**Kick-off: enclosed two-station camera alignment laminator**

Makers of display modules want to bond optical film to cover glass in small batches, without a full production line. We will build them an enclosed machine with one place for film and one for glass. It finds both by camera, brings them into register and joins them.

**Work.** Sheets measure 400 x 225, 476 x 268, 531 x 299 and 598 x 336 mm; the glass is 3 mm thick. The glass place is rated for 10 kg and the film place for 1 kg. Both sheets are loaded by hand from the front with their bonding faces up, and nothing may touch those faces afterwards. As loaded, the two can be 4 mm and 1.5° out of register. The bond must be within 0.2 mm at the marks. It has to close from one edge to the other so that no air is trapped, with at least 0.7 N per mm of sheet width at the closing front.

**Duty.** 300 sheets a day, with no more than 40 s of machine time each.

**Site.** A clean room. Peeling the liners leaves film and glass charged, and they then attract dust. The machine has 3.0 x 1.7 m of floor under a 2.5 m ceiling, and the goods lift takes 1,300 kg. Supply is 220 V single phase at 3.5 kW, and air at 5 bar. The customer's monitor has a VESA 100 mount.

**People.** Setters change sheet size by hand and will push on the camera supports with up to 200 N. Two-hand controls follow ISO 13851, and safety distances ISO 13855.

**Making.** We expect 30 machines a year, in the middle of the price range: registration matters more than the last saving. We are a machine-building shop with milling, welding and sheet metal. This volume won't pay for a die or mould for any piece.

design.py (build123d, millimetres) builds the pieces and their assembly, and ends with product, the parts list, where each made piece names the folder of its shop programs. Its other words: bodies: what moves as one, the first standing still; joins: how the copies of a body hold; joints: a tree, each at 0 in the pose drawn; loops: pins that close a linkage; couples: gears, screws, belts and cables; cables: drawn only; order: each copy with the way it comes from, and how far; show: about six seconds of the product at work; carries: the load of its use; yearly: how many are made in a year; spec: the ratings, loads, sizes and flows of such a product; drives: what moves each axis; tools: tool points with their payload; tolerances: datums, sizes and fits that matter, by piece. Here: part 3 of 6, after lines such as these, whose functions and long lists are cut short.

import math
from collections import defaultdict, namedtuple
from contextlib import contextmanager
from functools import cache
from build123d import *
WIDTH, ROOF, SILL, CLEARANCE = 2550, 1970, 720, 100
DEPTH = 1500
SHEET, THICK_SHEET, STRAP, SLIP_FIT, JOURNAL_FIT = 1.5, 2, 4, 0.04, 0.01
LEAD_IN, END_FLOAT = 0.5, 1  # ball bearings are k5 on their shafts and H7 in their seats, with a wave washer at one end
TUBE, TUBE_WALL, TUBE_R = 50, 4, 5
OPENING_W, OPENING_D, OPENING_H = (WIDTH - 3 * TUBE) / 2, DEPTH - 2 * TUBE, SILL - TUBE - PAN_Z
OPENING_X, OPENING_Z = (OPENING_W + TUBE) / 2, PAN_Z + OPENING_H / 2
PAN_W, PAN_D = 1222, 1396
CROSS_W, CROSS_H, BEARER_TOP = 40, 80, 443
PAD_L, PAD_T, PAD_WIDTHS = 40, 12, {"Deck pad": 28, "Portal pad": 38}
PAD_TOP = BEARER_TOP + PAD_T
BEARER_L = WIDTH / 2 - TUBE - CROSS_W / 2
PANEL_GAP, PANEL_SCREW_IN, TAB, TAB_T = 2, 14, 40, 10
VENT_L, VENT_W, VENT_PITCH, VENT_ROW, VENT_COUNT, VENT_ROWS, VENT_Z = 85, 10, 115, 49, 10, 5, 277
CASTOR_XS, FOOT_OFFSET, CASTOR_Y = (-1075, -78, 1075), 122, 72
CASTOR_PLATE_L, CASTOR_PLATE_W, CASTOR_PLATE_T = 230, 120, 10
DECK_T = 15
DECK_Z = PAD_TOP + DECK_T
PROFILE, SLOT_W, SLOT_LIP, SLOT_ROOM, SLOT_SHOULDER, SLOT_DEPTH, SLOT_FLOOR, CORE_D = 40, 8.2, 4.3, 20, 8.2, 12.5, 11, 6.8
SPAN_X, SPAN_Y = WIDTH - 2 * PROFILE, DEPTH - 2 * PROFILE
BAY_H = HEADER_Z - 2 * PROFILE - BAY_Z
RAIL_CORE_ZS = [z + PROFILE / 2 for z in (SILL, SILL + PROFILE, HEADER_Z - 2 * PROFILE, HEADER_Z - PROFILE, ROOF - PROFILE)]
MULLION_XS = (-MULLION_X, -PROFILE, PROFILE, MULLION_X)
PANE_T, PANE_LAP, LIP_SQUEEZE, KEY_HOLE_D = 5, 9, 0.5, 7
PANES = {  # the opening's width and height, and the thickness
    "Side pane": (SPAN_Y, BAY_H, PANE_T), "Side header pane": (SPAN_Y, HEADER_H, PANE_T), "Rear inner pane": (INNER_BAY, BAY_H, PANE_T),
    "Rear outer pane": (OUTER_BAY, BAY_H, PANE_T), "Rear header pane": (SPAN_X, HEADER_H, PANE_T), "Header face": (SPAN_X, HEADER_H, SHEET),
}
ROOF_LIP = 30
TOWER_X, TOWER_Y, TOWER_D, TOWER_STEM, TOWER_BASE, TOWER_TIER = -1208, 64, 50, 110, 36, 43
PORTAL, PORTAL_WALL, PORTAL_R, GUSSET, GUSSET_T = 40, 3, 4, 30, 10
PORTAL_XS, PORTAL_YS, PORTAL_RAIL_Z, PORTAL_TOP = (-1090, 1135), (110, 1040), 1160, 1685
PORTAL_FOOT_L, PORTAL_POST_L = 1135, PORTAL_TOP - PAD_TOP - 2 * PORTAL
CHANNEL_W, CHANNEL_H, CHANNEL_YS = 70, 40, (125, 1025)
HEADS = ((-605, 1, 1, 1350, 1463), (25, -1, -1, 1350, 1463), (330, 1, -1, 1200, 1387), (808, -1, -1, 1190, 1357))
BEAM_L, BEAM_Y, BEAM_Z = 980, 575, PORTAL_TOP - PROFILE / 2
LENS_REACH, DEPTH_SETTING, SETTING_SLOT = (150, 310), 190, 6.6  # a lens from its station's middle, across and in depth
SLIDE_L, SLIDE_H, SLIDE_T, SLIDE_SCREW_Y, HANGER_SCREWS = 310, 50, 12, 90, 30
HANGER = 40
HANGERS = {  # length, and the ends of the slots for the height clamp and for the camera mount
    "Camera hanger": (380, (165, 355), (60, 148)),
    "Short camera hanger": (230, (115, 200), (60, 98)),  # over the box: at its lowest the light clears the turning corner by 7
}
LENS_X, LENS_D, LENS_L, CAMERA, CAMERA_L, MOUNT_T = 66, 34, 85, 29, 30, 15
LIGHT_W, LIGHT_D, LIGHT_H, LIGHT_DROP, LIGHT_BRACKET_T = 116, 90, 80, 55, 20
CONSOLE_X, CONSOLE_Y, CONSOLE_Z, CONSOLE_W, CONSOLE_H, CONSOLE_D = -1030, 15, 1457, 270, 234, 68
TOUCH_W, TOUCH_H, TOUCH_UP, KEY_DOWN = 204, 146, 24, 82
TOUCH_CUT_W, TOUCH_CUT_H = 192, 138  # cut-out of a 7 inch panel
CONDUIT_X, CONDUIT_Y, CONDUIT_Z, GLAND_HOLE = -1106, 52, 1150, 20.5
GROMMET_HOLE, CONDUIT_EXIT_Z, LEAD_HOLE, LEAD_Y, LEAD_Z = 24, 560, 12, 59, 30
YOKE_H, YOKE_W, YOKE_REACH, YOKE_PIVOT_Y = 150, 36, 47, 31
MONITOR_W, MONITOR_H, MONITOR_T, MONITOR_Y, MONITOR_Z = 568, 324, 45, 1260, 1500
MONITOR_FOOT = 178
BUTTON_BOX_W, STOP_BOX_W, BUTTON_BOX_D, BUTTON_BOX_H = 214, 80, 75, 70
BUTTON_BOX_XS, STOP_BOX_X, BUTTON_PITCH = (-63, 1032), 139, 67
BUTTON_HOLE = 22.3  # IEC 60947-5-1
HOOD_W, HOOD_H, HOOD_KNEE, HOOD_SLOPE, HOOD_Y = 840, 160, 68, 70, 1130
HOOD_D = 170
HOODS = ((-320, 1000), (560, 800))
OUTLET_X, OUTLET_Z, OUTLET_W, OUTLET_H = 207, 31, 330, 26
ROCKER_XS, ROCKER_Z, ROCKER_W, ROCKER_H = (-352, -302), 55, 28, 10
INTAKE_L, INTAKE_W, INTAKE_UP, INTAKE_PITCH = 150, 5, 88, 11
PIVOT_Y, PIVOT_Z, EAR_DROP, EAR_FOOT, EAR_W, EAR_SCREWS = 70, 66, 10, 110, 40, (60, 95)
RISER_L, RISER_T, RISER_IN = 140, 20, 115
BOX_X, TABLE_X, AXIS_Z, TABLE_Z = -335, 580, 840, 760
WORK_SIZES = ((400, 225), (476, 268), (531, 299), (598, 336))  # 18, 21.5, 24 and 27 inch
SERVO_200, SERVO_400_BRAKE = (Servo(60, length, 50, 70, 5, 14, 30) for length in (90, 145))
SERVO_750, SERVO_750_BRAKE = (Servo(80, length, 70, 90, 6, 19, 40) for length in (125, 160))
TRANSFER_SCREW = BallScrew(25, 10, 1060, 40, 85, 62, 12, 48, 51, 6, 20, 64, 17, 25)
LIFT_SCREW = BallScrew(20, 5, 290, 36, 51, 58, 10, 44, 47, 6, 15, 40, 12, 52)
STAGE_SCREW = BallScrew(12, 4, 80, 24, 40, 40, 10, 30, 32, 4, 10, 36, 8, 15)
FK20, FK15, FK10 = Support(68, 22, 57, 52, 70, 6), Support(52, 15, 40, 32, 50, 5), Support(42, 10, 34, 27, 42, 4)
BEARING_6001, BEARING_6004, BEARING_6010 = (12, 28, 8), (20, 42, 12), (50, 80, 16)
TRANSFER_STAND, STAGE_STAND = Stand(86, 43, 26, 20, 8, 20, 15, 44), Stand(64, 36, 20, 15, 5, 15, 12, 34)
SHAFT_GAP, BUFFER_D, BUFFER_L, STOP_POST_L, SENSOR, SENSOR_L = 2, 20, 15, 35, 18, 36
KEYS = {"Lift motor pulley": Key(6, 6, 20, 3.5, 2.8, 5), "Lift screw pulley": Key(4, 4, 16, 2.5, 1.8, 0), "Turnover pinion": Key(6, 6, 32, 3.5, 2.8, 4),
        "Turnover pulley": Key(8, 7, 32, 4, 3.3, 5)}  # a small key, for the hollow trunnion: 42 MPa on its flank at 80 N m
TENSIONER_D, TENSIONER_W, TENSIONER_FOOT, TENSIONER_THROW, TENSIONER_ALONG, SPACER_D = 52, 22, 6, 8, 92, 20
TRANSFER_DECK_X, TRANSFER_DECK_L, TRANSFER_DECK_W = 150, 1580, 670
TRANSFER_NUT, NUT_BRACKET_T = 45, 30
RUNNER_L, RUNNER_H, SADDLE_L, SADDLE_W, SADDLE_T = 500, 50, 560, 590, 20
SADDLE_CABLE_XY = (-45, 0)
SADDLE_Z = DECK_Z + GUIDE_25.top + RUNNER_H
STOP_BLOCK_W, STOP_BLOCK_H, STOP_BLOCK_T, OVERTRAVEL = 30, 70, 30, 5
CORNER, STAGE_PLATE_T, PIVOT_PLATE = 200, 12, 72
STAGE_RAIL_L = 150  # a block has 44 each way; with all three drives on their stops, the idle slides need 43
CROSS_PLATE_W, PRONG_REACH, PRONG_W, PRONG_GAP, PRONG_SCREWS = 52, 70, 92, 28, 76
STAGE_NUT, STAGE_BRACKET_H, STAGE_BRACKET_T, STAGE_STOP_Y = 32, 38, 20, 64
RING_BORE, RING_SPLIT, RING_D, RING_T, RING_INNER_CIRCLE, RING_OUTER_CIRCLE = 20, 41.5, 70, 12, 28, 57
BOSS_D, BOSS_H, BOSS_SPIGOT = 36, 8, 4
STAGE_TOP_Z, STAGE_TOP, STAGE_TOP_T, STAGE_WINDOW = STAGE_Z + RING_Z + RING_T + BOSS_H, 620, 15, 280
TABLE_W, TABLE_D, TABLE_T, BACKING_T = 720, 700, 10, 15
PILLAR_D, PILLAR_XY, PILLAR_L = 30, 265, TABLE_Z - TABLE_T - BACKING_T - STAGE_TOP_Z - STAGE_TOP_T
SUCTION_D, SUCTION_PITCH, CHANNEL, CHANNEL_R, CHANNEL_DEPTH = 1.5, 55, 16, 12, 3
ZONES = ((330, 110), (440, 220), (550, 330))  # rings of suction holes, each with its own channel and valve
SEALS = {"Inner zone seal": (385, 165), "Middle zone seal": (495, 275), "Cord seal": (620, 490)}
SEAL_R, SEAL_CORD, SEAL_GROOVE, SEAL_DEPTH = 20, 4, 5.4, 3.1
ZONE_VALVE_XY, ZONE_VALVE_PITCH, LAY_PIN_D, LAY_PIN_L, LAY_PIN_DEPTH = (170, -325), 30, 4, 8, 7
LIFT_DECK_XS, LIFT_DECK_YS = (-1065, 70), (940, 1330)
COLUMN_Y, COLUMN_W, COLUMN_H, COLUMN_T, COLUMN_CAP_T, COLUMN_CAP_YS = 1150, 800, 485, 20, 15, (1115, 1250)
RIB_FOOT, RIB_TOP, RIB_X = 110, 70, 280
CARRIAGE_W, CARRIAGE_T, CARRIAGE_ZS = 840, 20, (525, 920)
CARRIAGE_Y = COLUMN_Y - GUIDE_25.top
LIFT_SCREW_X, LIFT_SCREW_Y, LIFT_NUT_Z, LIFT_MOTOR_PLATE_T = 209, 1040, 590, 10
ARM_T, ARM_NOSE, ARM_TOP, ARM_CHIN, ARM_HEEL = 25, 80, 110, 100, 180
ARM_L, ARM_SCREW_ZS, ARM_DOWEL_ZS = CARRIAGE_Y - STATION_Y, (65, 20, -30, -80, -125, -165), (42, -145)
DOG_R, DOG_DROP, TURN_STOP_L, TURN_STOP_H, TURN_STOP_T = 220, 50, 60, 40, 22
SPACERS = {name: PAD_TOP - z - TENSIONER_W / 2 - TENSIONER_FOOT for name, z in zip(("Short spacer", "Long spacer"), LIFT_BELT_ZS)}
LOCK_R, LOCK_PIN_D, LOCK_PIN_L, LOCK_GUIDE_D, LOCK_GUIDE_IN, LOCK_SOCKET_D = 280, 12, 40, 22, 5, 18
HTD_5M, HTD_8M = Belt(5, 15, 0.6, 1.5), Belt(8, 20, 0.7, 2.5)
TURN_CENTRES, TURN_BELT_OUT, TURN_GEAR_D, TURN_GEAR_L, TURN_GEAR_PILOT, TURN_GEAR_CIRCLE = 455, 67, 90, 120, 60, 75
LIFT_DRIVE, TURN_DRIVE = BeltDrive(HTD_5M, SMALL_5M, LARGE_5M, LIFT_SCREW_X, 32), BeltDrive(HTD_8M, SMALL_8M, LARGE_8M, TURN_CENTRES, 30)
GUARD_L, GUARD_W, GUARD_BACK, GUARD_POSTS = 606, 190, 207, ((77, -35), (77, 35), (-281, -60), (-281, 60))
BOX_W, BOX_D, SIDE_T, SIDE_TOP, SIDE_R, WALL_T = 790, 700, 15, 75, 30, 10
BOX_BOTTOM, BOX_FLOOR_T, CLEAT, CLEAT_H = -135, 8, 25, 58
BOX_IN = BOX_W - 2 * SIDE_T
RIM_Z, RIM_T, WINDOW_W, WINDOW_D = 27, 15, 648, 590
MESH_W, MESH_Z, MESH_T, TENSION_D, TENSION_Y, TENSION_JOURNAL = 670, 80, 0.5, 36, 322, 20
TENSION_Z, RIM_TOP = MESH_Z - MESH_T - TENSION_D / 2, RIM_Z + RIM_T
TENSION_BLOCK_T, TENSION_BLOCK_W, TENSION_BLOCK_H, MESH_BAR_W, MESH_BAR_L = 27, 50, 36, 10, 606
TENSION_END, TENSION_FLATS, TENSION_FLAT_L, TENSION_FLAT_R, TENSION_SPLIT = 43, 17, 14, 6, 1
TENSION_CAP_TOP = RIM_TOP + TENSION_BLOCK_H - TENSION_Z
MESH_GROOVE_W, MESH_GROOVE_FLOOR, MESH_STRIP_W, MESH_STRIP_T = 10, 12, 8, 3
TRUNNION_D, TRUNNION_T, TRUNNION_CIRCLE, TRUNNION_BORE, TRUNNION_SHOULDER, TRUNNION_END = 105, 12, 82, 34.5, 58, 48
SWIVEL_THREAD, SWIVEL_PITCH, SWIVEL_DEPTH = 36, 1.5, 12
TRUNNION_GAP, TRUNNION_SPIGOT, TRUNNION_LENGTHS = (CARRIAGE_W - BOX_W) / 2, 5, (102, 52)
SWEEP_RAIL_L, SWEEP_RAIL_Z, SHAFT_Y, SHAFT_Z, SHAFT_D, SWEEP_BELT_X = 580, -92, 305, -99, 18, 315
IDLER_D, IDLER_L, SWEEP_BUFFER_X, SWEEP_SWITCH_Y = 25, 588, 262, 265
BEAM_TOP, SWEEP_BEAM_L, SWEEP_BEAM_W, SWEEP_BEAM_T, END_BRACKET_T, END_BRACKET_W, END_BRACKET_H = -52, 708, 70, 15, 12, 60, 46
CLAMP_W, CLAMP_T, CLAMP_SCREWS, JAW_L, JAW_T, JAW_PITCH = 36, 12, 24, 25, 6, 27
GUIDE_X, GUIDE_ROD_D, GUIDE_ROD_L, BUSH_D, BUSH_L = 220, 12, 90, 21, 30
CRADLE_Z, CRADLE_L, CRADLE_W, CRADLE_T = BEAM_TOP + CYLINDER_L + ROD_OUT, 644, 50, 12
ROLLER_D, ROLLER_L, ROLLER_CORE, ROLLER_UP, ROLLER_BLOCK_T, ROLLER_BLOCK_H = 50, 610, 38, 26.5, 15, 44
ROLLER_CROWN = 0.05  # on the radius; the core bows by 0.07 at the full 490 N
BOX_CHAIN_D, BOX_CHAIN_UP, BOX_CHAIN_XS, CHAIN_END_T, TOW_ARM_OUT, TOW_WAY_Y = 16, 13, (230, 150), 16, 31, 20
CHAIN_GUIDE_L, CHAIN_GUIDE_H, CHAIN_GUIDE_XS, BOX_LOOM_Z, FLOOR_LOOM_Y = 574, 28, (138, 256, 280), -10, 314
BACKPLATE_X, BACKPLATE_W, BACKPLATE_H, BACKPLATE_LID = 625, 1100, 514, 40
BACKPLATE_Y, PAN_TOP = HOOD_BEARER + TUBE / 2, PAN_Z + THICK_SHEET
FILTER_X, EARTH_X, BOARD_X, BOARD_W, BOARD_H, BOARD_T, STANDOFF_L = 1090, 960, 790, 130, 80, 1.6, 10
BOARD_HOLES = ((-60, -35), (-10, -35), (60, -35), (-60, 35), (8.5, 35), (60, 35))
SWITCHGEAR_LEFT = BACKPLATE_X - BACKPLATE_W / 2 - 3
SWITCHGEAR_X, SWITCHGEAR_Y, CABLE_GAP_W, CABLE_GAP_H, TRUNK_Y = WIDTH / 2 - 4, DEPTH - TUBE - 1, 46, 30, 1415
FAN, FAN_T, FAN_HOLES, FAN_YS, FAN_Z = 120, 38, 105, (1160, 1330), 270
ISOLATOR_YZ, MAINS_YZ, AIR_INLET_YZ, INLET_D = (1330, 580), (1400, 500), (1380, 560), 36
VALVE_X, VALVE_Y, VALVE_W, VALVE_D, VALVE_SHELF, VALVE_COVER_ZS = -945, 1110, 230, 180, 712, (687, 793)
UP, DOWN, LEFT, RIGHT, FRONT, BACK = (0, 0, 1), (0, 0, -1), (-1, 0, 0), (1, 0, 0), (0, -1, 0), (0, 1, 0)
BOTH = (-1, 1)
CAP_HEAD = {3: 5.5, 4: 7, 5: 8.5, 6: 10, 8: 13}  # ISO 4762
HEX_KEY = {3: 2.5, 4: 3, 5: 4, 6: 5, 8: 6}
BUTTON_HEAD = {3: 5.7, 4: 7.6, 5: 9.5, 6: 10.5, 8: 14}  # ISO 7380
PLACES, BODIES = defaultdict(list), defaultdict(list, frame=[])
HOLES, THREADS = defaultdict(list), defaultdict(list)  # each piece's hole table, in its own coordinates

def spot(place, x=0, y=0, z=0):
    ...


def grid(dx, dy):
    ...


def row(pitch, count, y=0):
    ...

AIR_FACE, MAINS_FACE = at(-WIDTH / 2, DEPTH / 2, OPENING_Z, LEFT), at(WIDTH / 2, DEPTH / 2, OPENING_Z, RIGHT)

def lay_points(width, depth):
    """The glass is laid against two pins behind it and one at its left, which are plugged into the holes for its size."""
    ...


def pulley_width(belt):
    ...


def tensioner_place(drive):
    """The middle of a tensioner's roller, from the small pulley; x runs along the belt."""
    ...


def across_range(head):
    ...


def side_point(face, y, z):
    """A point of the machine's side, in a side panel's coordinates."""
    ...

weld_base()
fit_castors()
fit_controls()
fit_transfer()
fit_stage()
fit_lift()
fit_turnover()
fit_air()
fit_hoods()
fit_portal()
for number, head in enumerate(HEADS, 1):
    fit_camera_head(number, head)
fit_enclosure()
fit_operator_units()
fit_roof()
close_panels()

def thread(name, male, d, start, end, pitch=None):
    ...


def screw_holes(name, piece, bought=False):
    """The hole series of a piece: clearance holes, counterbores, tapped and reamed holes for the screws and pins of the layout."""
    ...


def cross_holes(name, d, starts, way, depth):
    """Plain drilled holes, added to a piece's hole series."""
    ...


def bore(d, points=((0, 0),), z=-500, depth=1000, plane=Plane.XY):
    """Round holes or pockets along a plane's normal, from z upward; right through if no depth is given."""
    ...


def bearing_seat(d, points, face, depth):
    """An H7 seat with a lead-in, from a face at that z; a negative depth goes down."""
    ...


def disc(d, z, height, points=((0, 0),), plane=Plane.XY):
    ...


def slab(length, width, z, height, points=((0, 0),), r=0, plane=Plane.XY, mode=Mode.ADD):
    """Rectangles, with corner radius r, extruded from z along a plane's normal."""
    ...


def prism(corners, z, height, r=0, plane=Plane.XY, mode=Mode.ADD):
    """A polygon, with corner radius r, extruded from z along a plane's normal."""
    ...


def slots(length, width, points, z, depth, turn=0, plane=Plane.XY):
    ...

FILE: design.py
def folded(line, t, plane, z, width):
    """Sheet t thick that lies to the left of a line of corners, bent with an inside radius of t and extruded from z."""
    points = [Vector(*point) for point in line]
    normals = [Vector(0, 0, 1).cross((b - a).normalized()) for a, b in zip(points, points[1:])]
    mitres = [normals[0], *[(a + b) / (1 + a.dot(b)) for a, b in zip(normals, normals[1:])], normals[-1]]
    other = [point + mitre * t for point, mitre in zip(points, mitres)]
    with BuildSketch(plane.offset(z)) as section:
        Polygon(*points, *other[::-1], align=None)
        for point, twin, a, b in zip(points[1:], other[1:], normals, normals[1:]):
            outside, inside = (point, twin) if a.cross(b).Z > 0 else (twin, point)
            fillet(section.vertices().sort_by_distance(inside)[0], t)
            fillet(section.vertices().sort_by_distance(outside)[0], 2 * t)
    extrude(section.sketch, amount=width, dir=plane.z_dir)


def turned(outline):
    """A profile of (radius, z), revolved about z."""
    with BuildSketch(Plane.XZ) as section:
        Polygon(*outline, align=None)
    revolve(section.sketch, Axis.Z)


def square_tube(name, length, w=TUBE, h=TUBE, wall=TUBE_WALL, r=TUBE_R, mitred=False):
    """A length of hollow section along z, about its middle; mitres leave the -x side long."""
    with BuildPart() as tube:
        with BuildSketch():
            RectangleRounded(w, h, r)
            RectangleRounded(w - 2 * wall, h - 2 * wall, r - wall, mode=Mode.SUBTRACT)
        extrude(amount=length / 2, both=True)
        for s in BOTH if mitred else ():
            split(bisect_by=Plane((0, 0, s * (length - w) / 2), z_dir=(1, 0, s)), keep=Keep.BOTTOM)
        screw_holes(name, tube)
    return tube.part


def portal_tube(name, length):
    return square_tube(name, length, PORTAL, PORTAL, PORTAL_WALL, PORTAL_R)


@cache
def profile_section(cells):
    """Aluminium profile 40 x 40 or 40 x 80, slot 8."""
    half = [(SLOT_W / 2, -1), (SLOT_W / 2, SLOT_LIP), (SLOT_ROOM / 2, SLOT_LIP), (SLOT_ROOM / 2, SLOT_SHOULDER), (SLOT_FLOOR / 2, SLOT_DEPTH)]
    cores = [y for y, _ in row(PROFILE, cells)]
    mouths = [(0, -cells * PROFILE / 2, 0), (0, cells * PROFILE / 2, 180)] + [(s * PROFILE / 2, y, 90 * s) for s in BOTH for y in cores]
    with BuildSketch() as section:
        Rectangle(PROFILE, cells * PROFILE)
        chamfer(section.vertices(), 1)
        with Locations(*[Location((x, y, 0), (0, 0, turn)) for x, y, turn in mouths]):
            Polygon(*half, *[(-x, y) for x, y in half[::-1]], align=None, mode=Mode.SUBTRACT)
        with Locations(*[(0, y) for y in cores]):
            Circle(CORE_D / 2, mode=Mode.SUBTRACT)
        with GridLocations(PROFILE - 10, cells * PROFILE - 10, 2, 2):
            Rectangle(6, 6, mode=Mode.SUBTRACT)
        if cells == 2:
            quarter = [(17.5, 7.5), (10, 7.5), (7.5, 11)]
            upper = quarter + [(-x, y) for x, y in quarter[::-1]]
            Polygon(*upper, *[(-x, -y) for x, y in upper], align=None, mode=Mode.SUBTRACT)
    return section.sketch


def profile(name, length, cells=1):
    with BuildPart() as bar:
        extrude(profile_section(cells), amount=length / 2, both=True)
        screw_holes(name, bar)
    return bar.part


def plate(name, length, width, t, middle=(0, 0), r=0):
    """A rectangular plate on z = 0, with its screw holes."""
    with BuildPart() as piece:
        slab(length, width, 0, t, [middle], r)
        screw_holes(name, piece)
    return piece.part


# ------------------------------------------------------------------ Base


def make_long_tube():
    return square_tube("Long tube", WIDTH, mitred=True)


def make_bottom_side_tube():
    return square_tube("Bottom side tube", DEPTH, mitred=True)


def make_sill_tube():
    return square_tube("Sill tube", WIDTH, mitred=True)


def make_side_top_tube():
    return square_tube("Side top tube", DEPTH, mitred=True)


def make_floor_tube():
    return square_tube("Floor tube", OPENING_D)


def make_base_post():
    return square_tube("Base post", OPENING_H)


def make_cross_tube():
    return square_tube("Cross tube", OPENING_D, CROSS_W, CROSS_H)


def make_left_bearer():
    return square_tube("Left bearer", BEARER_L)


def make_right_bearer():
    return square_tube("Right bearer", BEARER_L)


def make_lift_bearer():
    return square_tube("Lift bearer", BEARER_L)


def make_hood_bearer():
    return square_tube("Hood bearer", BEARER_L)


def make_deck_pad():
    return plate("Deck pad", PAD_L, PAD_WIDTHS["Deck pad"], PAD_T)


def make_portal_pad():
    return plate("Portal pad", PAD_L, PAD_WIDTHS["Portal pad"], PAD_T)


def make_hood_post():
    return portal_tube("Hood post", HOODS[1][1] - EAR_DROP - PORTAL - BEARER_TOP)


def make_hood_beam():
    return portal_tube("Hood beam", HOOD_W)


def make_castor_plate():
    with BuildPart() as piece:
        slab(CASTOR_PLATE_L, CASTOR_PLATE_W, 0, CASTOR_PLATE_T, [(FOOT_OFFSET / 2, 0)], 5)
        bore(16, [(FOOT_OFFSET, 0)])
        screw_holes("Castor plate", piece)
    HOLES["Castor plate"].append({"at": [FOOT_OFFSET, 0, 0], "along": list(UP), "d": 14, "depth": CASTOR_PLATE_T, "through": True, "tap": 16, "tap_depth": CASTOR_PLATE_T})
    thread("Castor plate", False, 16, (FOOT_OFFSET, 0, 0), (FOOT_OFFSET, 0, CASTOR_PLATE_T))
    return piece.part


def make_panel_tab():
    with BuildPart() as tab:
        prism([(0, 0), (TAB, 0), (TAB, 12), (12, TAB), (0, TAB)], 0, TAB_T)
        screw_holes("Panel tab", tab)
    return tab.part


def base_panel(name, opening):
    return plate(name, opening - 2 * PANEL_GAP, OPENING_H - 2 * PANEL_GAP, SHEET, r=6)


def make_vent_panel():
    with BuildPart() as panel:
        add(base_panel("Vent panel", OPENING_W))
        with BuildSketch():
            with Locations((0, VENT_Z - OPENING_Z)), GridLocations(VENT_PITCH, VENT_ROW, VENT_COUNT, VENT_ROWS):
                SlotOverall(VENT_L, VENT_W)
        extrude(amount=SHEET, mode=Mode.SUBTRACT)
    return panel.part


def make_air_panel():
    with BuildPart() as panel:
        add(base_panel("Air panel", OPENING_D))
        bore(GLAND_HOLE, [side_point(AIR_FACE, *AIR_INLET_YZ)])
    return panel.part


def make_mains_panel():
    with BuildPart() as panel:
        add(base_panel("Mains panel", OPENING_D))
        bore(INLET_D + 1, [side_point(MAINS_FACE, *MAINS_YZ)])
        bore(12, [side_point(MAINS_FACE, *ISOLATOR_YZ)])
        for x, y in [side_point(MAINS_FACE, y, FAN_Z) for y in FAN_YS]:
            slots(88, 6, [(x, y + dy) for dy, _ in row(10, 10)], 0, SHEET)
    return panel.part


def make_left_floor_pan():
    return plate("Left floor pan", PAN_W, PAN_D, THICK_SHEET, r=5)


def make_right_floor_pan():
    return plate("Right floor pan", PAN_W, PAN_D, THICK_SHEET, r=5)


def make_backplate():
    """A wing reaches the side panel; it is notched for the cables, the cross tube and the earth lug on the bearer."""
    t, root, tip, tube = THICK_SHEET, BACKPLATE_W / 2, SWITCHGEAR_X - BACKPLATE_X, WIDTH / 2 - TUBE - 1 - BACKPLATE_X
    low, high, top = 3 * t, BACKPLATE_H - 2 * t, BEARER_TOP - PAN_TOP
    wing = [(root, CABLE_GAP_H), (tube, CABLE_GAP_H), (tube, low), (tip, low), (tip, top - CROSS_H - 1), (tube, top - CROSS_H - 1), (tube, top - TUBE),
            (root, top - TUBE)]
    with BuildPart() as piece:
        folded([(-40, 0), (t, 0), (t, BACKPLATE_H), (BACKPLATE_LID, BACKPLATE_H)], t, Plane.YZ, -root, BACKPLATE_W)
        prism(wing, -t, t, plane=Plane.XZ)
        prism([(root, top + 1), (tip, top + 1), (tip, high), (root, high)], -t, t, plane=Plane.XZ)
        screw_holes("Backplate", piece)
    return piece.part


def make_switchgear_cover():
    """Roof and left wall of the switchgear's compartment, with a flange to the middle post; the backplate and two screwed panels shut it."""
    t, left, depth = THICK_SHEET, SWITCHGEAR_LEFT, SWITCHGEAR_Y - BACKPLATE_Y
    foot = TRUNK_Y - BACKPLATE_Y - CABLE_GAP_W / 2
    with BuildPart() as cover:
        folded([(0, CABLE_GAP_H), (0, BACKPLATE_H + t), (WIDTH / 2 - TUBE - 1 - left, BACKPLATE_H + t)], t, Plane.XZ, 3 * t - depth, depth - 3 * t)
        folded([(26, t), (0, t), (0, CABLE_GAP_H)], t, Plane.XZ, -foot, foot - 2 * t)
        folded([(0, foot), (0, depth), (TUBE / 2 - left, depth)], t, Plane.XY, CABLE_GAP_H, BACKPLATE_H - CABLE_GAP_H - 10)
        screw_holes("Switchgear cover", cover)
    return cover.part


def make_light_board():
    with BuildPart() as board:
        slab(BOARD_W, BOARD_H, 0, BOARD_T)
        bore(3.2, BOARD_HOLES)
    return board.part


# ------------------------------------------------------------------ Enclosure


def corner_post(name, long_rail_zs):
    """Key holes reach the heads of the screws in the rails' cores."""
    with BuildPart() as post:
        add(profile(name, ROOF - SILL))
        cross_holes(name, KEY_HOLE_D, [(0, -PROFILE / 2, z - (SILL + ROOF) / 2) for z in RAIL_CORE_ZS], BACK, PROFILE)
        cross_holes(name, KEY_HOLE_D, [(-PROFILE / 2, 0, z - (SILL + ROOF) / 2) for z in long_rail_zs], RIGHT, PROFILE)
    return post.part


def make_front_post():
    return corner_post("Front post", RAIL_CORE_ZS[3:])


def make_rear_post():
    return corner_post("Rear post", RAIL_CORE_ZS)


def make_long_rail():
    return profile("Long rail", SPAN_X)


def make_side_top_rail():
    return profile("Side top rail", SPAN_Y)


def make_side_header_rail():
    return profile("Side header rail", SPAN_Y, 2)


def make_side_bottom_rail():
    return profile("Side bottom rail", SPAN_Y, 2)


def make_rear_rail():
    with BuildPart() as rail:
        add(profile("Rear rail", SPAN_X, 2))
        cross_holes("Rear rail", KEY_HOLE_D, [(0, -PROFILE, x + s * PROFILE / 2) for x in MULLION_XS for s in BOTH], BACK, 2 * PROFILE)
    return rail.part


def make_mullion():
    return profile("Mullion", BAY_H, 2)


def pane(name):
    width, height, t = PANES[name]
    return plate(name, width + 2 * PANE_LAP, height + 2 * PANE_LAP, t, r=2)


def make_header_face():
    return pane("Header face")


def make_rear_header_pane():
    return pane("Rear header pane")


def make_side_header_pane():
    return pane("Side header pane")


def make_side_pane():
    return pane("Side pane")


def make_rear_inner_pane():
    return pane("Rear inner pane")


def make_rear_outer_pane():
    return pane("Rear outer pane")


def roof(name):
    """Half of the roof; a lip along the middle seam stiffens it."""
    lip_l, start = SPAN_Y - 10, 2 * SHEET + 2
    with BuildPart() as sheet:
        folded([(SHEET + 0.2, -ROOF_LIP), (SHEET + 0.2, 0), (WIDTH / 2, 0)], SHEET, Plane.XZ, -lip_l / 2, lip_l)
        slab(WIDTH / 2 - start, DEPTH, 0, SHEET, [((WIDTH / 2 + start) / 2, 0)])
        screw_holes(name, sheet)
    return sheet.part


def make_left_roof():
    with BuildPart() as sheet:
        add(roof("Left roof"))
        bore(13, [(-TOWER_X, DEPTH / 2 - TOWER_Y)])
    return sheet.part


def make_right_roof():
    return roof("Right roof")


# ------------------------------------------------------------------ Portal and camera heads


def make_portal_foot():
    return portal_tube("Portal foot", PORTAL_FOOT_L)


def make_portal_post():
    return portal_tube("Portal post", PORTAL_POST_L)


def make_portal_duct_post():
    return portal_tube("Portal duct post", PORTAL_POST_L)


def make_portal_cable_post():
    """The touch panel's cable enters at the left and leaves at the foot."""
    middle = PAD_TOP + PORTAL + PORTAL_POST_L / 2
    with BuildPart() as post:
        add(portal_tube("Portal cable post", PORTAL_POST_L))
        cross_holes("Portal cable post", GROMMET_HOLE, [(-PORTAL / 2, 0, CONDUIT_Z - middle)], RIGHT, PORTAL_WALL)
        cross_holes("Portal cable post", GROMMET_HOLE, [(PORTAL / 2, 0, CONDUIT_EXIT_Z - middle)], LEFT, PORTAL_WALL)
    return post.part


def make_portal_side_rail():
    return portal_tube("Portal side rail", PORTAL_YS[1] - PORTAL_YS[0] - PORTAL)


def make_portal_top_rail():
    return portal_tube("Portal top rail", PORTAL_YS[1] - PORTAL_YS[0] + PORTAL)


def make_portal_cross_rail():
    return portal_tube("Portal cross rail", PORTAL_XS[1] - PORTAL_XS[0] - PORTAL)


def make_portal_gusset():
    with BuildPart() as gusset:
        prism([(0, 0), (GUSSET, 0), (GUSSET, 4), (4, GUSSET), (0, GUSSET)], 0, GUSSET_T)
    return gusset.part


def make_camera_channel():
    length, w = PORTAL_XS[1] - PORTAL_XS[0] + PORTAL, CHANNEL_W / 2
    with BuildPart() as channel:
        folded([(-w, CHANNEL_H), (-w, 0), (w, 0), (w, CHANNEL_H)], STRAP, Plane.YZ, -length / 2, length)
        middles = [(beam.position.X + (sum(across_range(head)) - sum(PORTAL_XS)) / 2, 0) for beam, head in zip(PLACES["Camera beam"], HEADS)]
        slots(LENS_REACH[1] - LENS_REACH[0] + SETTING_SLOT, SETTING_SLOT, middles, 0, STRAP)
    return channel.part


def make_camera_beam():
    return profile("Camera beam", BEAM_L)


def make_camera_slide():
    return plate("Camera slide", SLIDE_L, SLIDE_H, SLIDE_T, r=4)


def slotted_hanger(name):
    length, *spans = HANGERS[name]
    with BuildPart() as hanger:
        slab(HANGER, HANGER, 0, length)
        for low, high in spans:
            slots(high - low + SETTING_SLOT, SETTING_SLOT, [(0, (low + high) / 2)], -HANGER, 2 * HANGER, 90, Plane.YZ)
        screw_holes(name, hanger)
    return hanger.part


def make_camera_hanger():
    return slotted_hanger("Camera hanger")


def make_short_camera_hanger():
    return slotted_hanger("Short camera hanger")

def make_light_bracket():
    face, light = -HANGER / 2, LENS_X - LIGHT_W / 2
    bottom = -LIGHT_DROP - LIGHT_H + 8
    with BuildPart() as bracket:
        with BuildSketch() as outline:
            Polygon((face - 6, 40), (face - 6, -8), (0, -LIGHT_DROP - 8), (0, bottom), (light, bottom), (light, -6), (face, -6), (face, 40), align=None)
            fillet([outline.vertices().sort_by_distance(point)[0] for point in ((face, -6, 0), (0, -LIGHT_DROP - 8, 0))], 5.5)
        extrude(amount=LIGHT_BRACKET_T)
        screw_holes("Light bracket", bracket)
    return bracket.part


def make_camera_mount():
    reach = LENS_X - (HANGER + CAMERA) / 2
    return plate("Camera mount", reach, CAMERA + 3, MOUNT_T, (reach / 2, 0), 1)


# ------------------------------------------------------------------ Transfer axis, stage and table


def make_transfer_deck():
    return plate("Transfer deck", TRANSFER_DECK_L, TRANSFER_DECK_W, DECK_T, r=10)


def footed(w, height, foot_l, foot_h, base, t):
    """An upright plate with a foot at each side; its underside lies at y = base."""
    half = [(w / 2 + foot_l, base), (w / 2 + foot_l, base + foot_h), (w / 2, base + foot_h), (w / 2, base + height)]
    with BuildSketch() as outline:
        Polygon(*half, *[(-x, y) for x, y in half[::-1]], align=None)
        fillet([v for v in outline.vertices() if abs(abs(v.X) - w / 2) < 0.01], 5.5)
    extrude(outline.sketch, amount=t, dir=UP)


def drive_stand(name, stand, t, d, seat=None):
    with BuildPart() as piece:
        footed(stand.w, stand.axis + stand.w / 2, stand.foot_l, stand.foot_h, -stand.axis, t)
        bore(d)
        if seat:
            bore(seat[1], z=0, depth=seat[2] + 2)  # the outer ring floats
        screw_holes(name, piece)
    return piece.part


def make_transfer_bearing_stand():
    return drive_stand("Transfer bearing stand", TRANSFER_STAND, TRANSFER_STAND.bearing_t, FK20.body_d)


def make_transfer_motor_stand():
    return drive_stand("Transfer motor stand", TRANSFER_STAND, TRANSFER_STAND.motor_t, SERVO_750.pilot)


def make_transfer_tail_stand():
    return drive_stand("Transfer tail stand", TRANSFER_STAND, TRANSFER_STAND.bearing_t, 36, BEARING_6004)


def make_stage_bearing_stand():
    return drive_stand("Stage bearing stand", STAGE_STAND, STAGE_STAND.bearing_t, FK10.body_d)


def make_stage_motor_stand():
    return drive_stand("Stage motor stand", STAGE_STAND, STAGE_STAND.motor_t, SERVO_200.pilot)


def make_transfer_nut_bracket():
    top = SADDLE_Z - DECK_Z - TRANSFER_STAND.axis
    with BuildPart() as bracket:
        prism([(-32, -32), (32, -32), (48, 0), (48, top), (-48, top), (-48, 0)], 0, NUT_BRACKET_T, 2)
        bore(TRANSFER_SCREW.nut_d)
        screw_holes("Transfer nut bracket", bracket)
    return bracket.part


def make_stop_block():
    with BuildPart() as block:
        footed(STOP_BLOCK_W, STOP_BLOCK_H, 21, 15, 0, STOP_BLOCK_T)
        screw_holes("Stop block", block)
    return block.part


def make_saddle_runner():
    return plate("Saddle runner", RUNNER_L, RUNNER_H, RUNNER_H)


def make_saddle():
    with BuildPart() as saddle:
        add(plate("Saddle", SADDLE_L, SADDLE_W, SADDLE_T, r=8))
        slab(50, 90, 0, SADDLE_T, [SADDLE_CABLE_XY], 12, mode=Mode.SUBTRACT)
    return saddle.part


def make_cross_plate():
    """Two wings carry the cross rail and meet the stop posts; two prongs take the nut bracket, and the screw runs between them."""
    x, y = CROSS_PLATE_W / 2, STAGE_RAIL_L / 2
    half = [(x, PRONG_GAP / 2), (PRONG_REACH, PRONG_GAP / 2), (PRONG_REACH, PRONG_W / 2), (x, PRONG_W / 2), (x, y), (-x, y)]
    with BuildPart() as piece:
        with BuildSketch() as outline:
            Polygon(*half, *[(u, -v) for u, v in half[::-1]], align=None)
            fillet([corner for corner in outline.vertices() if abs(corner.X - x) < 0.01 and abs(corner.Y) < y - 1], 5.5)
        extrude(amount=STAGE_PLATE_T)
        screw_holes("Cross plate", piece)
    return piece.part


def make_stage_nut_bracket():
    with BuildPart() as bracket:
        slab(PRONG_W, STAGE_BRACKET_H, 0, STAGE_BRACKET_T, r=2)
        bore(STAGE_SCREW.nut_d)
        screw_holes("Stage nut bracket", bracket)
    return bracket.part


def make_pivot_plate():
    with BuildPart() as piece:
        slab(PIVOT_PLATE, PIVOT_PLATE, 0, STAGE_PLATE_T, r=12)
        bore(48, z=STAGE_PLATE_T - 1, depth=1)  # clears the inner ring
        screw_holes("Pivot plate", piece)
    return piece.part


def make_pivot_boss():
    spigot, top = (RING_BORE - SLIP_FIT) / 2, BOSS_H + BOSS_SPIGOT
    with BuildPart() as boss:
        turned([(0, -BOSS_SPIGOT), (spigot - 0.5, -BOSS_SPIGOT), (spigot, 0.5 - BOSS_SPIGOT), (spigot, 0), (BOSS_D / 2, 0),
                (BOSS_D / 2, BOSS_H), (spigot, BOSS_H), (spigot, top - 0.5), (spigot - 0.5, top), (0, top)])
        screw_holes("Pivot boss", boss)
    return boss.part


def make_stage_top():
    with BuildPart() as top:
        slab(STAGE_TOP, STAGE_TOP, 0, STAGE_TOP_T, r=15)
        slab(STAGE_WINDOW, STAGE_WINDOW, 0, STAGE_TOP_T, r=30, mode=Mode.SUBTRACT)
        bore(RING_BORE, grid(2 * CORNER, 2 * CORNER))
        screw_holes("Stage top", top)
    return top.part


def pillar(name, d, length):
    with BuildPart() as piece:
        disc(d, 0, length)
        chamfer(piece.edges().filter_by(GeomType.CIRCLE), 0.5)
        screw_holes(name, piece)
    return piece.part


def make_table_pillar():
    return pillar("Table pillar", PILLAR_D, PILLAR_L)


def ring_groove(length, width, r, groove, depth):
    with BuildSketch(Plane.XY.offset(BACKING_T)) as outline:
        RectangleRounded(length + groove, width + groove, r + groove / 2)
        RectangleRounded(length - groove, width - groove, r - groove / 2, mode=Mode.SUBTRACT)
    extrude(outline.sketch, amount=depth, dir=DOWN, mode=Mode.SUBTRACT)


def make_backing_plate():
    """A channel lies under each ring of suction holes; a cord seal runs round each."""
    with BuildPart() as backing:
        slab(TABLE_W, TABLE_D, 0, BACKING_T, r=5)
        for zone in ZONES:
            ring_groove(*zone, CHANNEL_R, CHANNEL, CHANNEL_DEPTH)
        for seal in SEALS.values():
            ring_groove(*seal, SEAL_R, SEAL_GROOVE, SEAL_DEPTH)
        screw_holes("Backing plate", backing)
    return backing.part


def suction_ring(length, width):
    along, across = row(SUCTION_PITCH, length // SUCTION_PITCH + 1), row(SUCTION_PITCH, width // SUCTION_PITCH - 1)
    return [(x, s * width / 2) for s in BOTH for x, _ in along] + [(s * length / 2, y) for s in BOTH for y, _ in across]


def make_vacuum_table():
    lay_holes = [point for size in WORK_SIZES for point in lay_points(*size)]
    with BuildPart() as table:
        add(plate("Vacuum table", TABLE_W, TABLE_D, TABLE_T, r=5))
        for zone in ZONES:
            bore(SUCTION_D, suction_ring(*zone))
        bore(LAY_PIN_D + 0.1, lay_holes, TABLE_T - LAY_PIN_DEPTH)
    HOLES["Vacuum table"] += [{"at": [x, y, TABLE_T], "along": list(DOWN), "d": LAY_PIN_D + 0.1, "depth": LAY_PIN_DEPTH, "through": False, "flat": True} for x, y in lay_holes]
    return table.part


# ------------------------------------------------------------------ Lift and fork


def make_lift_deck():
    (left, right), (front, rear) = LIFT_DECK_XS, LIFT_DECK_YS
    with BuildPart() as deck:
        slab(right - left, rear - front, 0, DECK_T, [((left + right) / 2 - BOX_X, (front + rear) / 2 - LIFT_SCREW_Y)], 10)
        slab(SERVO_750.frame + 6, SERVO_750.frame + 6, 0, DECK_T, r=6, mode=Mode.SUBTRACT)
        bore(FK15.body_d + 1, row(2 * LIFT_SCREW_X, 2))  # the supports are set to the rails before they are tightened
        screw_holes("Lift deck", deck)
    return deck.part


def make_column():
    return plate("Column", COLUMN_W, COLUMN_H, COLUMN_T, (0, COLUMN_H / 2))


def make_column_rib():
    with BuildPart() as rib:
        prism([(0, 0), (RIB_FOOT, 0), (RIB_FOOT, 60), (RIB_TOP, COLUMN_H), (0, COLUMN_H)], 0, COLUMN_T)
        screw_holes("Column rib", rib)
    return rib.part


def make_column_cap():
    """It overhangs the rails, and so stops their blocks."""
    front, rear = COLUMN_CAP_YS
    return plate("Column cap", COLUMN_W, rear - front, COLUMN_CAP_T, (0, (front + rear - COLUMN_T) / 2 - COLUMN_Y), 5)


def make_lift_carriage():
    height = CARRIAGE_ZS[1] - CARRIAGE_ZS[0]
    with BuildPart() as carriage:
        slab(CARRIAGE_W, height, 0, CARRIAGE_T, [(0, height / 2)])
        slab(200, 160, 0, CARRIAGE_T, row(260, 2, 230), 30, mode=Mode.SUBTRACT)
        screw_holes("Lift carriage", carriage)
    return carriage.part


def make_lift_nut_bracket():
    back = CARRIAGE_Y - CARRIAGE_T - LIFT_SCREW_Y
    with BuildPart() as bracket:
        prism([(-30, -30), (30, -30), (44, 0), (44, back), (-44, back), (-44, 0)], 0, NUT_BRACKET_T, 2)
        bore(LIFT_SCREW.nut_d)
        screw_holes("Lift nut bracket", bracket)
    return bracket.part


def make_lift_motor_plate():
    with BuildPart() as piece:
        add(plate("Lift motor plate", 150, 96, LIFT_MOTOR_PLATE_T, r=6))
        bore(SERVO_750.pilot)
    return piece.part


def make_short_spacer():
    return pillar("Short spacer", SPACER_D, SPACERS["Short spacer"])


def make_long_spacer():
    return pillar("Long spacer", SPACER_D, SPACERS["Long spacer"])


def arm(name, rearward):
    """About the turnover axis, with its inner face on z = 0; rearward is the sign of x toward the carriage."""
    outline = [(-ARM_NOSE, -ARM_CHIN), (ARM_NOSE, -ARM_CHIN), (ARM_L - 140, -ARM_HEEL), (ARM_L, -ARM_HEEL),
               (ARM_L, MESH_Z), (2.5 * ARM_NOSE, MESH_Z), (ARM_NOSE, ARM_TOP), (-ARM_NOSE, ARM_TOP)]
    with BuildPart() as piece:
        prism([(rearward * u, v) for u, v in outline][::rearward], 0, ARM_T, 9)
        bore(BEARING_6010[1] - 8)
        bearing_seat(BEARING_6010[1], [(0, 0)], 0, BEARING_6010[2] + (END_FLOAT if rearward > 0 else 0))
        if rearward < 0:
            bore(TURN_GEAR_PILOT, [(-TURN_CENTRES, 0)])
            bore(LOCK_GUIDE_D, [(-LOCK_R, 0)])
        screw_holes(name, piece)
    return piece.part


def make_left_arm():
    return arm("Left arm", -1)


def make_right_arm():
    return arm("Right arm", 1)


def make_turnover_stop():
    return plate("Turnover stop", TURN_STOP_L, TURN_STOP_H, TURN_STOP_T, r=2)


def make_belt_guard():
    """A tray over the turnover belt, its outer face on z = 0. The two hubs, the tensioner's screw and the lock cylinder pass through it."""
    x, y, drop, relief = GUARD_L / 2, GUARD_W / 2, -STOP_POST_L, 3 * SHEET
    pinion = Pos(GUARD_BACK - TURN_CENTRES, 0)
    with BuildPart() as guard:
        folded([(x, drop), (x, 0), (-x, 0), (-x, drop)], SHEET, Plane.XZ, relief - y, GUARD_W - 2 * relief)
        folded([(y, drop), (y, 0), (-y, 0), (-y, drop)], SHEET, Plane.YZ, relief - x, GUARD_L - 2 * relief)
        bore(TRUNNION_END + 20, [(GUARD_BACK, 0)])
        bore(40, [spot(pinion)[:2]])
        bore(16, [spot(pinion * tensioner_place(TURN_DRIVE), TENSIONER_THROW)[:2]])
        slab(46, 64, -SHEET, SHEET, [(GUARD_BACK - LOCK_R, -9)], 4, mode=Mode.SUBTRACT)
        screw_holes("Belt guard", guard)
    return guard.part


# ------------------------------------------------------------------ Suction box and roller


def make_box_side():
    """The outer face lies on z = 0."""
    seats = row(2 * SHAFT_Y, 2, SHAFT_Z)
    with BuildPart() as side:
        with BuildSketch() as outline:
            with Locations((0, (SIDE_TOP + BOX_BOTTOM) / 2)):
                Rectangle(BOX_D, SIDE_TOP - BOX_BOTTOM)
            fillet(outline.vertices().group_by(Axis.Y)[-1], SIDE_R)
        extrude(amount=SIDE_T)
        bore(BEARING_6010[0])
        bore(LOCK_SOCKET_D, row(2 * LOCK_R, 2))
        bearing_seat(BEARING_6001[1], seats, SIDE_T, -BEARING_6001[2])
        bore(22, seats, SIDE_T - BEARING_6001[2] - 2, 2)
        screw_holes("Box side", side)
    return side.part


def make_box_front_wall():
    return plate("Box front wall", BOX_IN, RIM_Z - BOX_BOTTOM, WALL_T, (0, (RIM_Z + BOX_BOTTOM) / 2))


def make_box_rear_wall():
    return plate("Box rear wall", BOX_IN, RIM_Z - BOX_BOTTOM, WALL_T, (0, (RIM_Z + BOX_BOTTOM) / 2))


def make_corner_cleat():
    return plate("Corner cleat", CLEAT, CLEAT_H, CLEAT)


def make_box_floor():
    return plate("Box floor", BOX_W, BOX_D, BOX_FLOOR_T, r=2)


def make_box_rim():
    with BuildPart() as rim:
        slab(BOX_IN, BOX_D, 0, RIM_T)
        slab(WINDOW_W, WINDOW_D, 0, RIM_T, r=10, mode=Mode.SUBTRACT)
        screw_holes("Box rim", rim)
    return rim.part


def make_mesh_bar():
    height = MESH_Z - MESH_T - RIM_TOP
    return plate("Mesh bar", MESH_BAR_L, height, MESH_BAR_W, (0, height / 2))


def journalled(d, length, journal, journal_l, collar=0):
    """A shaft about its middle, with a chamfered journal at each end; a collar keeps a thick shaft off the outer ring."""
    end, neck = length / 2 + journal_l, journal / 2 + 2
    shoulder = [(d / 2, length / 2 - collar), (neck, length / 2 - collar), (neck, length / 2)] if collar else [(d / 2, length / 2)]
    half = [*shoulder, (journal / 2, length / 2), (journal / 2, end - 0.5), (journal / 2 - 0.5, end), (0, end)]
    with BuildPart() as shaft:
        turned([(r, -z) for r, z in half[::-1]] + half)
    return shaft.part


def make_tension_roller():
    """A groove takes the mesh and its strip; both ends have flats for a spanner."""
    flats_at = grid(TENSION_FLATS + 2 * TENSION_FLAT_R, MESH_W + 2 * TENSION_END)
    with BuildPart() as roller:
        add(journalled(TENSION_D, MESH_W, TENSION_JOURNAL, TENSION_END))
        slab(TENSION_D, MESH_GROOVE_W, -MESH_W / 2, MESH_W, [(MESH_GROOVE_FLOOR + TENSION_D / 2, 0)], mode=Mode.SUBTRACT)
        slots(2 * TENSION_FLAT_L, 2 * TENSION_FLAT_R, flats_at, -TENSION_JOURNAL / 2, TENSION_JOURNAL, 90, Plane.YZ)
        screw_holes("Tension roller", roller)
    return roller.part


def make_mesh_strip():
    with BuildPart() as strip:
        slab(MESH_STRIP_T, MESH_STRIP_W, -MESH_W / 2, MESH_W)
        screw_holes("Mesh strip", strip)
    return strip.part


def half_clamp(name, low, high):
    with BuildPart() as half:
        slab(TENSION_BLOCK_W, high - low, 0, TENSION_BLOCK_T, [(0, (low + high) / 2)], 1)
        bore(TENSION_JOURNAL)
        screw_holes(name, half)
    return half.part


def make_tension_block():
    return half_clamp("Tension block", RIM_TOP - TENSION_Z, -TENSION_SPLIT / 2)


def make_tension_cap():
    return half_clamp("Tension cap", TENSION_SPLIT / 2, TENSION_CAP_TOP)


def trunnion(name, length, step):
    """Hollow, with its flange on z = 0, a spigot into the box side, a step down beyond the bearing, and a thread in its end."""
    spigot, seat, seat_end = (BEARING_6010[0] - SLIP_FIT) / 2, (BEARING_6010[0] + JOURNAL_FIT) / 2, TRUNNION_GAP + BEARING_6010[2] + 1
    relief, end = BEARING_6010[0] / 2 - 0.1, TRUNNION_END / 2
    with BuildPart() as piece:
        turned([(TRUNNION_BORE / 2, -TRUNNION_SPIGOT), (spigot - 0.5, -TRUNNION_SPIGOT), (spigot, 0.5 - TRUNNION_SPIGOT), (spigot, 0), (TRUNNION_D / 2, 0),
                (TRUNNION_D / 2, TRUNNION_T), (TRUNNION_SHOULDER / 2, TRUNNION_T), (TRUNNION_SHOULDER / 2, TRUNNION_GAP), (seat, TRUNNION_GAP),
                (seat, seat_end), (relief, seat_end + 1), (relief, step), (end, step), (end, length - 0.5), (end - 0.5, length), (TRUNNION_BORE / 2, length)])
        bore(SWIVEL_THREAD, z=length - SWIVEL_DEPTH)
        screw_holes(name, piece)
    thread(name, False, SWIVEL_THREAD, (0, 0, length), (0, 0, length - SWIVEL_DEPTH), SWIVEL_PITCH)
    return piece.part


def make_drive_trunnion():
    key = KEYS["Turnover pulley"]
    return keyed(trunnion("Drive trunnion", TRUNNION_LENGTHS[0], TURN_BELT_OUT - pulley_width(HTD_8M) / 2), TRUNNION_END, key, [TURN_BELT_OUT + key.z])


def make_cable_trunnion():
    return trunnion("Cable trunnion", TRUNNION_LENGTHS[1], TRUNNION_LENGTHS[1] - 4)


def make_cross_shaft():
    """The gearbox carries its middle."""
    return journalled(SHAFT_D, BOX_IN - END_FLOAT, BEARING_6001[0] + JOURNAL_FIT, BEARING_6001[2], 2)


def make_idler_shaft():
    """Thicker between the pulleys: 250 N on each tilts it by 0.12 degrees in its bearings."""
    with BuildPart() as shaft:
        add(journalled(SHAFT_D, BOX_IN - END_FLOAT, BEARING_6001[0] + JOURNAL_FIT, BEARING_6001[2], 2))
        disc(IDLER_D, -IDLER_L / 2, IDLER_L)
    return shaft.part


def make_tow_arm():
    """About the end of the cable chain; it reaches from the beam in under the chain's guide."""
    top, near, far = BEAM_TOP - SWEEP_BEAM_T - BOX_BOTTOM - BOX_CHAIN_UP, 15 - TOW_ARM_OUT, -15 - TOW_ARM_OUT
    with BuildPart() as piece:
        with BuildSketch() as outline:
            Polygon((far, top), (far, -11), (14, -11), (14, 11), (near, 11), (near, top), align=None)
            fillet(outline.vertices().sort_by_distance((near, 11, 0))[0], 5.5)
        extrude(amount=CHAIN_END_T)
        bore(BOX_CHAIN_D)
        screw_holes("Tow arm", piece)
    return piece.part


def make_chain_anchor():
    with BuildPart() as piece:
        slab(44, 2 * BOX_CHAIN_UP, 0, CHAIN_END_T, r=1)
        bore(BOX_CHAIN_D)
        screw_holes("Chain anchor", piece)
    return piece.part


def make_chain_guide():
    """It carries the cable chain while the box lies upside down."""
    edge, wall, toe = CHAIN_GUIDE_XS
    with BuildPart() as guide:
        folded([(edge, CHAIN_GUIDE_H), (wall, CHAIN_GUIDE_H), (wall, 0), (toe, 0)], SHEET, Plane.XZ, -CHAIN_GUIDE_L / 2, CHAIN_GUIDE_L)
        screw_holes("Chain guide", guide)
    return guide.part


def make_beam_bracket():
    top = BEAM_TOP - SWEEP_BEAM_T - SWEEP_RAIL_Z
    return plate("Beam bracket", END_BRACKET_W, END_BRACKET_H, END_BRACKET_T, (0, top - END_BRACKET_H / 2), 1)


def make_sweep_beam():
    with BuildPart() as beam:
        add(plate("Sweep beam", SWEEP_BEAM_L, SWEEP_BEAM_W, SWEEP_BEAM_T, r=3))
        bore(GUIDE_ROD_D + 2, row(2 * GUIDE_X, 2))
        bore(BOX_CHAIN_D, [(BOX_CHAIN_XS[1] - TOW_ARM_OUT, TOW_WAY_Y)])
    return beam.part


def make_belt_clamp():
    return plate("Belt clamp", CLAMP_W, JAW_PITCH + JAW_L, CLAMP_T, r=2)


def make_roller_cradle():
    return plate("Roller cradle", CRADLE_L, CRADLE_W, CRADLE_T)


def make_roller_block():
    """The outer face lies on z = 0."""
    with BuildPart() as block:
        slab(CRADLE_W, ROLLER_BLOCK_H, 0, ROLLER_BLOCK_T, [(0, ROLLER_BLOCK_H / 2 - ROLLER_UP)], 2)
        bore(22)
        bearing_seat(BEARING_6001[1], [(0, 0)], ROLLER_BLOCK_T, -BEARING_6001[2])
        screw_holes("Roller block", block)
    return block.part


def make_roller_core():
    return journalled(ROLLER_CORE, CRADLE_L - 2 * ROLLER_BLOCK_T, BEARING_6001[0] + JOURNAL_FIT, BEARING_6001[2], 2)


def make_roller_sleeve():
    """Antistatic rubber, 50 Shore A. The roller coverer bonds it to the core and grinds the tapers of its crown, running on the journals."""
    half = [(ROLLER_D / 2, ROLLER_L / 6), (ROLLER_D / 2 - ROLLER_CROWN, ROLLER_L / 2), (ROLLER_CORE / 2, ROLLER_L / 2)]
    with BuildPart() as sleeve:
        turned([(r, -z) for r, z in half[::-1]] + half)
    return sleeve.part


# ------------------------------------------------------------------ Hoods, boxes and brackets


def make_hood_shell():
    """About the middle of the hood's lower front edge."""
    slope = Plane((0, 0, HOOD_KNEE), x_dir=RIGHT, z_dir=(0, HOOD_KNEE - HOOD_H, HOOD_SLOPE))
    with BuildPart() as shell:
        folded([(HOOD_D, HOOD_H - 26), (HOOD_D, HOOD_H), (HOOD_SLOPE, HOOD_H), (0, HOOD_KNEE), (0, 0)], SHEET, Plane.YZ, -HOOD_W / 2, HOOD_W)
        slab(OUTLET_W, OUTLET_H, -SHEET, SHEET, row(2 * OUTLET_X, 2, OUTLET_Z), 4, Plane.XZ, Mode.SUBTRACT)
        slab(ROCKER_W, ROCKER_H, -SHEET, SHEET, [(x, ROCKER_Z) for x in ROCKER_XS], 0, Plane.XZ, Mode.SUBTRACT)
        slots(INTAKE_L, INTAKE_W, [(s * OUTLET_X, INTAKE_UP + up) for s in BOTH for up, _ in row(INTAKE_PITCH, 3)], -2 * SHEET, 3 * SHEET, plane=slope)
        screw_holes("Hood shell", shell)
    return shell.part


def make_hood_tray():
    t, w, back, top = THICK_SHEET, HOOD_W / 2, HOOD_D - SHEET, HOOD_H - THICK_SHEET
    with BuildPart() as tray:
        folded([(-w, top), (-w, 0), (w, 0), (w, top)], t, Plane.XZ, 3 * t - back, back - 4 * t)
        prism([(0, HOOD_KNEE - 3.5), (HOOD_SLOPE + 2.7, HOOD_H), (0, HOOD_H)], -w, HOOD_W, plane=Plane.YZ, mode=Mode.SUBTRACT)
        folded([(t, 0), (back, 0), (back, top - 4)], t, Plane.YZ, 3 * t - w, HOOD_W - 6 * t)
        bore(LEAD_HOLE, [(0, LEAD_Z)], -HOOD_D, 5, Plane.XZ)
        screw_holes("Hood tray", tray)
    return tray.part


def make_hood_ear():
    """The foot lies on z = 0 and points along x, under the hood."""
    with BuildPart() as ear:
        folded([(-STRAP, EAR_DROP + PIVOT_Z + 16), (-STRAP, 0), (EAR_FOOT, 0)], STRAP, Plane.XZ, -EAR_W / 2, EAR_W)
        screw_holes("Hood ear", ear)
    return ear.part


def make_hood_riser():
    return plate("Hood riser", RISER_L, EAR_W, RISER_T)


def make_valve_stand():
    top = VALVE_SHELF - DECK_Z - STRAP
    with BuildPart() as stand:
        folded([(-40, 0), (STRAP, 0), (STRAP, top), (VALVE_D, top)], STRAP, Plane.YZ, -VALVE_W / 2, VALVE_W)
        screw_holes("Valve stand", stand)
    return stand.part


def make_valve_cover():
    """Open to the rear, where the hoses leave."""
    w, drop = VALVE_W / 2 + 3, VALVE_COVER_ZS[0] - VALVE_COVER_ZS[1]
    with BuildPart() as cover:
        folded([(w, drop), (w, 0), (-w, 0), (-w, drop)], SHEET, Plane.XZ, -VALVE_D, VALVE_D - 2 * SHEET)
        folded([(VALVE_D, 0), (-SHEET, 0), (-SHEET, drop)], SHEET, Plane.YZ, 3 * SHEET - w, 2 * w - 6 * SHEET)
        screw_holes("Valve cover", cover)
    return cover.part


def make_monitor_bracket():
    reach = DEPTH - PROFILE - MONITOR_Y - MONITOR_T - STRAP
    with BuildPart() as bracket:
        folded([(0, 65), (0, -85), (reach, -85), (reach, -MONITOR_FOOT - 15)], STRAP, Plane.YZ, -62, 124)
        screw_holes("Monitor bracket", bracket)
    return bracket.part


def yoke(name, height):
    with BuildPart() as piece:
        folded([(YOKE_REACH, height / 2), (0, height / 2), (0, -height / 2), (YOKE_REACH, -height / 2)], STRAP, Plane.XZ, -YOKE_W / 2, YOKE_W)
        screw_holes(name, piece)
    return piece.part


def make_post_yoke():
    return yoke("Post yoke", YOKE_H)


def make_console_yoke():
    return yoke("Console yoke", YOKE_H - 2 * STRAP)


def make_console_box():
    """The face lies on z = 0."""
    t, w, h = THICK_SHEET, CONSOLE_W / 2, CONSOLE_H / 2
    with BuildPart() as box:
        folded([(w, -CONSOLE_D), (w, 0), (-w, 0), (-w, -CONSOLE_D)], t, Plane.XZ, 2.5 * t - h, CONSOLE_H - 5 * t)
        folded([(h, -CONSOLE_D), (h, 0), (-h, 0), (-h, -CONSOLE_D)], t, Plane.YZ, 2.5 * t - w, CONSOLE_W - 5 * t)
        slab(TOUCH_CUT_W, TOUCH_CUT_H, -t, t, [(0, TOUCH_UP)], mode=Mode.SUBTRACT)
        bore(BUTTON_HOLE, [(0, -KEY_DOWN)])
        bore(GLAND_HOLE, [(CONDUIT_X - CONSOLE_X, CONSOLE_Y - CONDUIT_Y)], h - t, t, Plane.XZ)
        screw_holes("Console box", box)
    return box.part


def make_console_back():
    t, h = THICK_SHEET, CONSOLE_H / 2 - THICK_SHEET
    with BuildPart() as back:
        folded([(-h, 20), (-h, 0), (h, 0), (h, 20)], t, Plane.YZ, -55, 110)
        slab(CONSOLE_W - 2 * t - 1, 2 * h - 5 * t, 0, t)
        screw_holes("Console back", back)
    return back.part


def button_base(name, width):
    t, w, back = THICK_SHEET, width / 2, BUTTON_BOX_D - THICK_SHEET
    with BuildPart() as base:
        folded([(-w, BUTTON_BOX_H - 2 * t), (-w, 0), (w, 0), (w, BUTTON_BOX_H - 2 * t)], t, Plane.XZ, 2.5 * t - back, back - 3.5 * t - 0.5)
        folded([(t + 0.5, 0), (back, 0), (back, 24)], t, Plane.YZ, 2.5 * t - w, width - 5 * t)
        bore(LEAD_HOLE, row(BUTTON_PITCH, width // BUTTON_PITCH, LEAD_Y))
        screw_holes(name, base)
    return base.part


def button_cover(name, width, count):
    with BuildPart() as cover:
        folded([(BUTTON_BOX_D, 0), (BUTTON_BOX_D, BUTTON_BOX_H), (0, BUTTON_BOX_H), (0, 0)], THICK_SHEET, Plane.YZ, -width / 2, width)
        bore(BUTTON_HOLE, row(BUTTON_PITCH, count, BUTTON_BOX_D / 2))
        screw_holes(name, cover)
    return cover.part


def make_button_box_base():
    return button_base("Button box base", BUTTON_BOX_W)


def make_button_box_cover():
    return button_cover("Button box cover", BUTTON_BOX_W, 3)


def make_stop_box_base():
    return button_base("Stop box base", STOP_BOX_W)


def make_stop_box_cover():
    return button_cover("Stop box cover", STOP_BOX_W, 1)


# ------------------------------------------------------------------ Bought: fasteners and small parts


def hexagon(flats, z, height, mode=Mode.ADD):
    with BuildSketch(Plane.XY.offset(z)) as outline:
        RegularPolygon(flats / 2, 6, major_radius=False)
    extrude(outline.sketch, amount=height, mode=mode)


def make_cap_screw(d, length):
    with BuildPart() as screw:
        disc(d, -length, length)
        disc(CAP_HEAD[d], 0, d)
        hexagon(HEX_KEY[d], 0.45 * d, d, Mode.SUBTRACT)
    return screw.part


def make_button_screw(d, length):
    r, high = BUTTON_HEAD[d] / 2, 0.55 * d
    with BuildPart() as screw:
        turned([(0, -length), (d / 2, -length), (d / 2, 0), (r, 0), (r, 0.25 * high), (0.45 * r, high), (0, high)])
        hexagon(0.62 * d, 0.3 * high, high, Mode.SUBTRACT)
    return screw.part


def make_set_screw(d, length):
    with BuildPart() as screw:
        disc(d, -length, length)
        hexagon(d / 2, -d / 2, d / 2, Mode.SUBTRACT)
    return screw.part
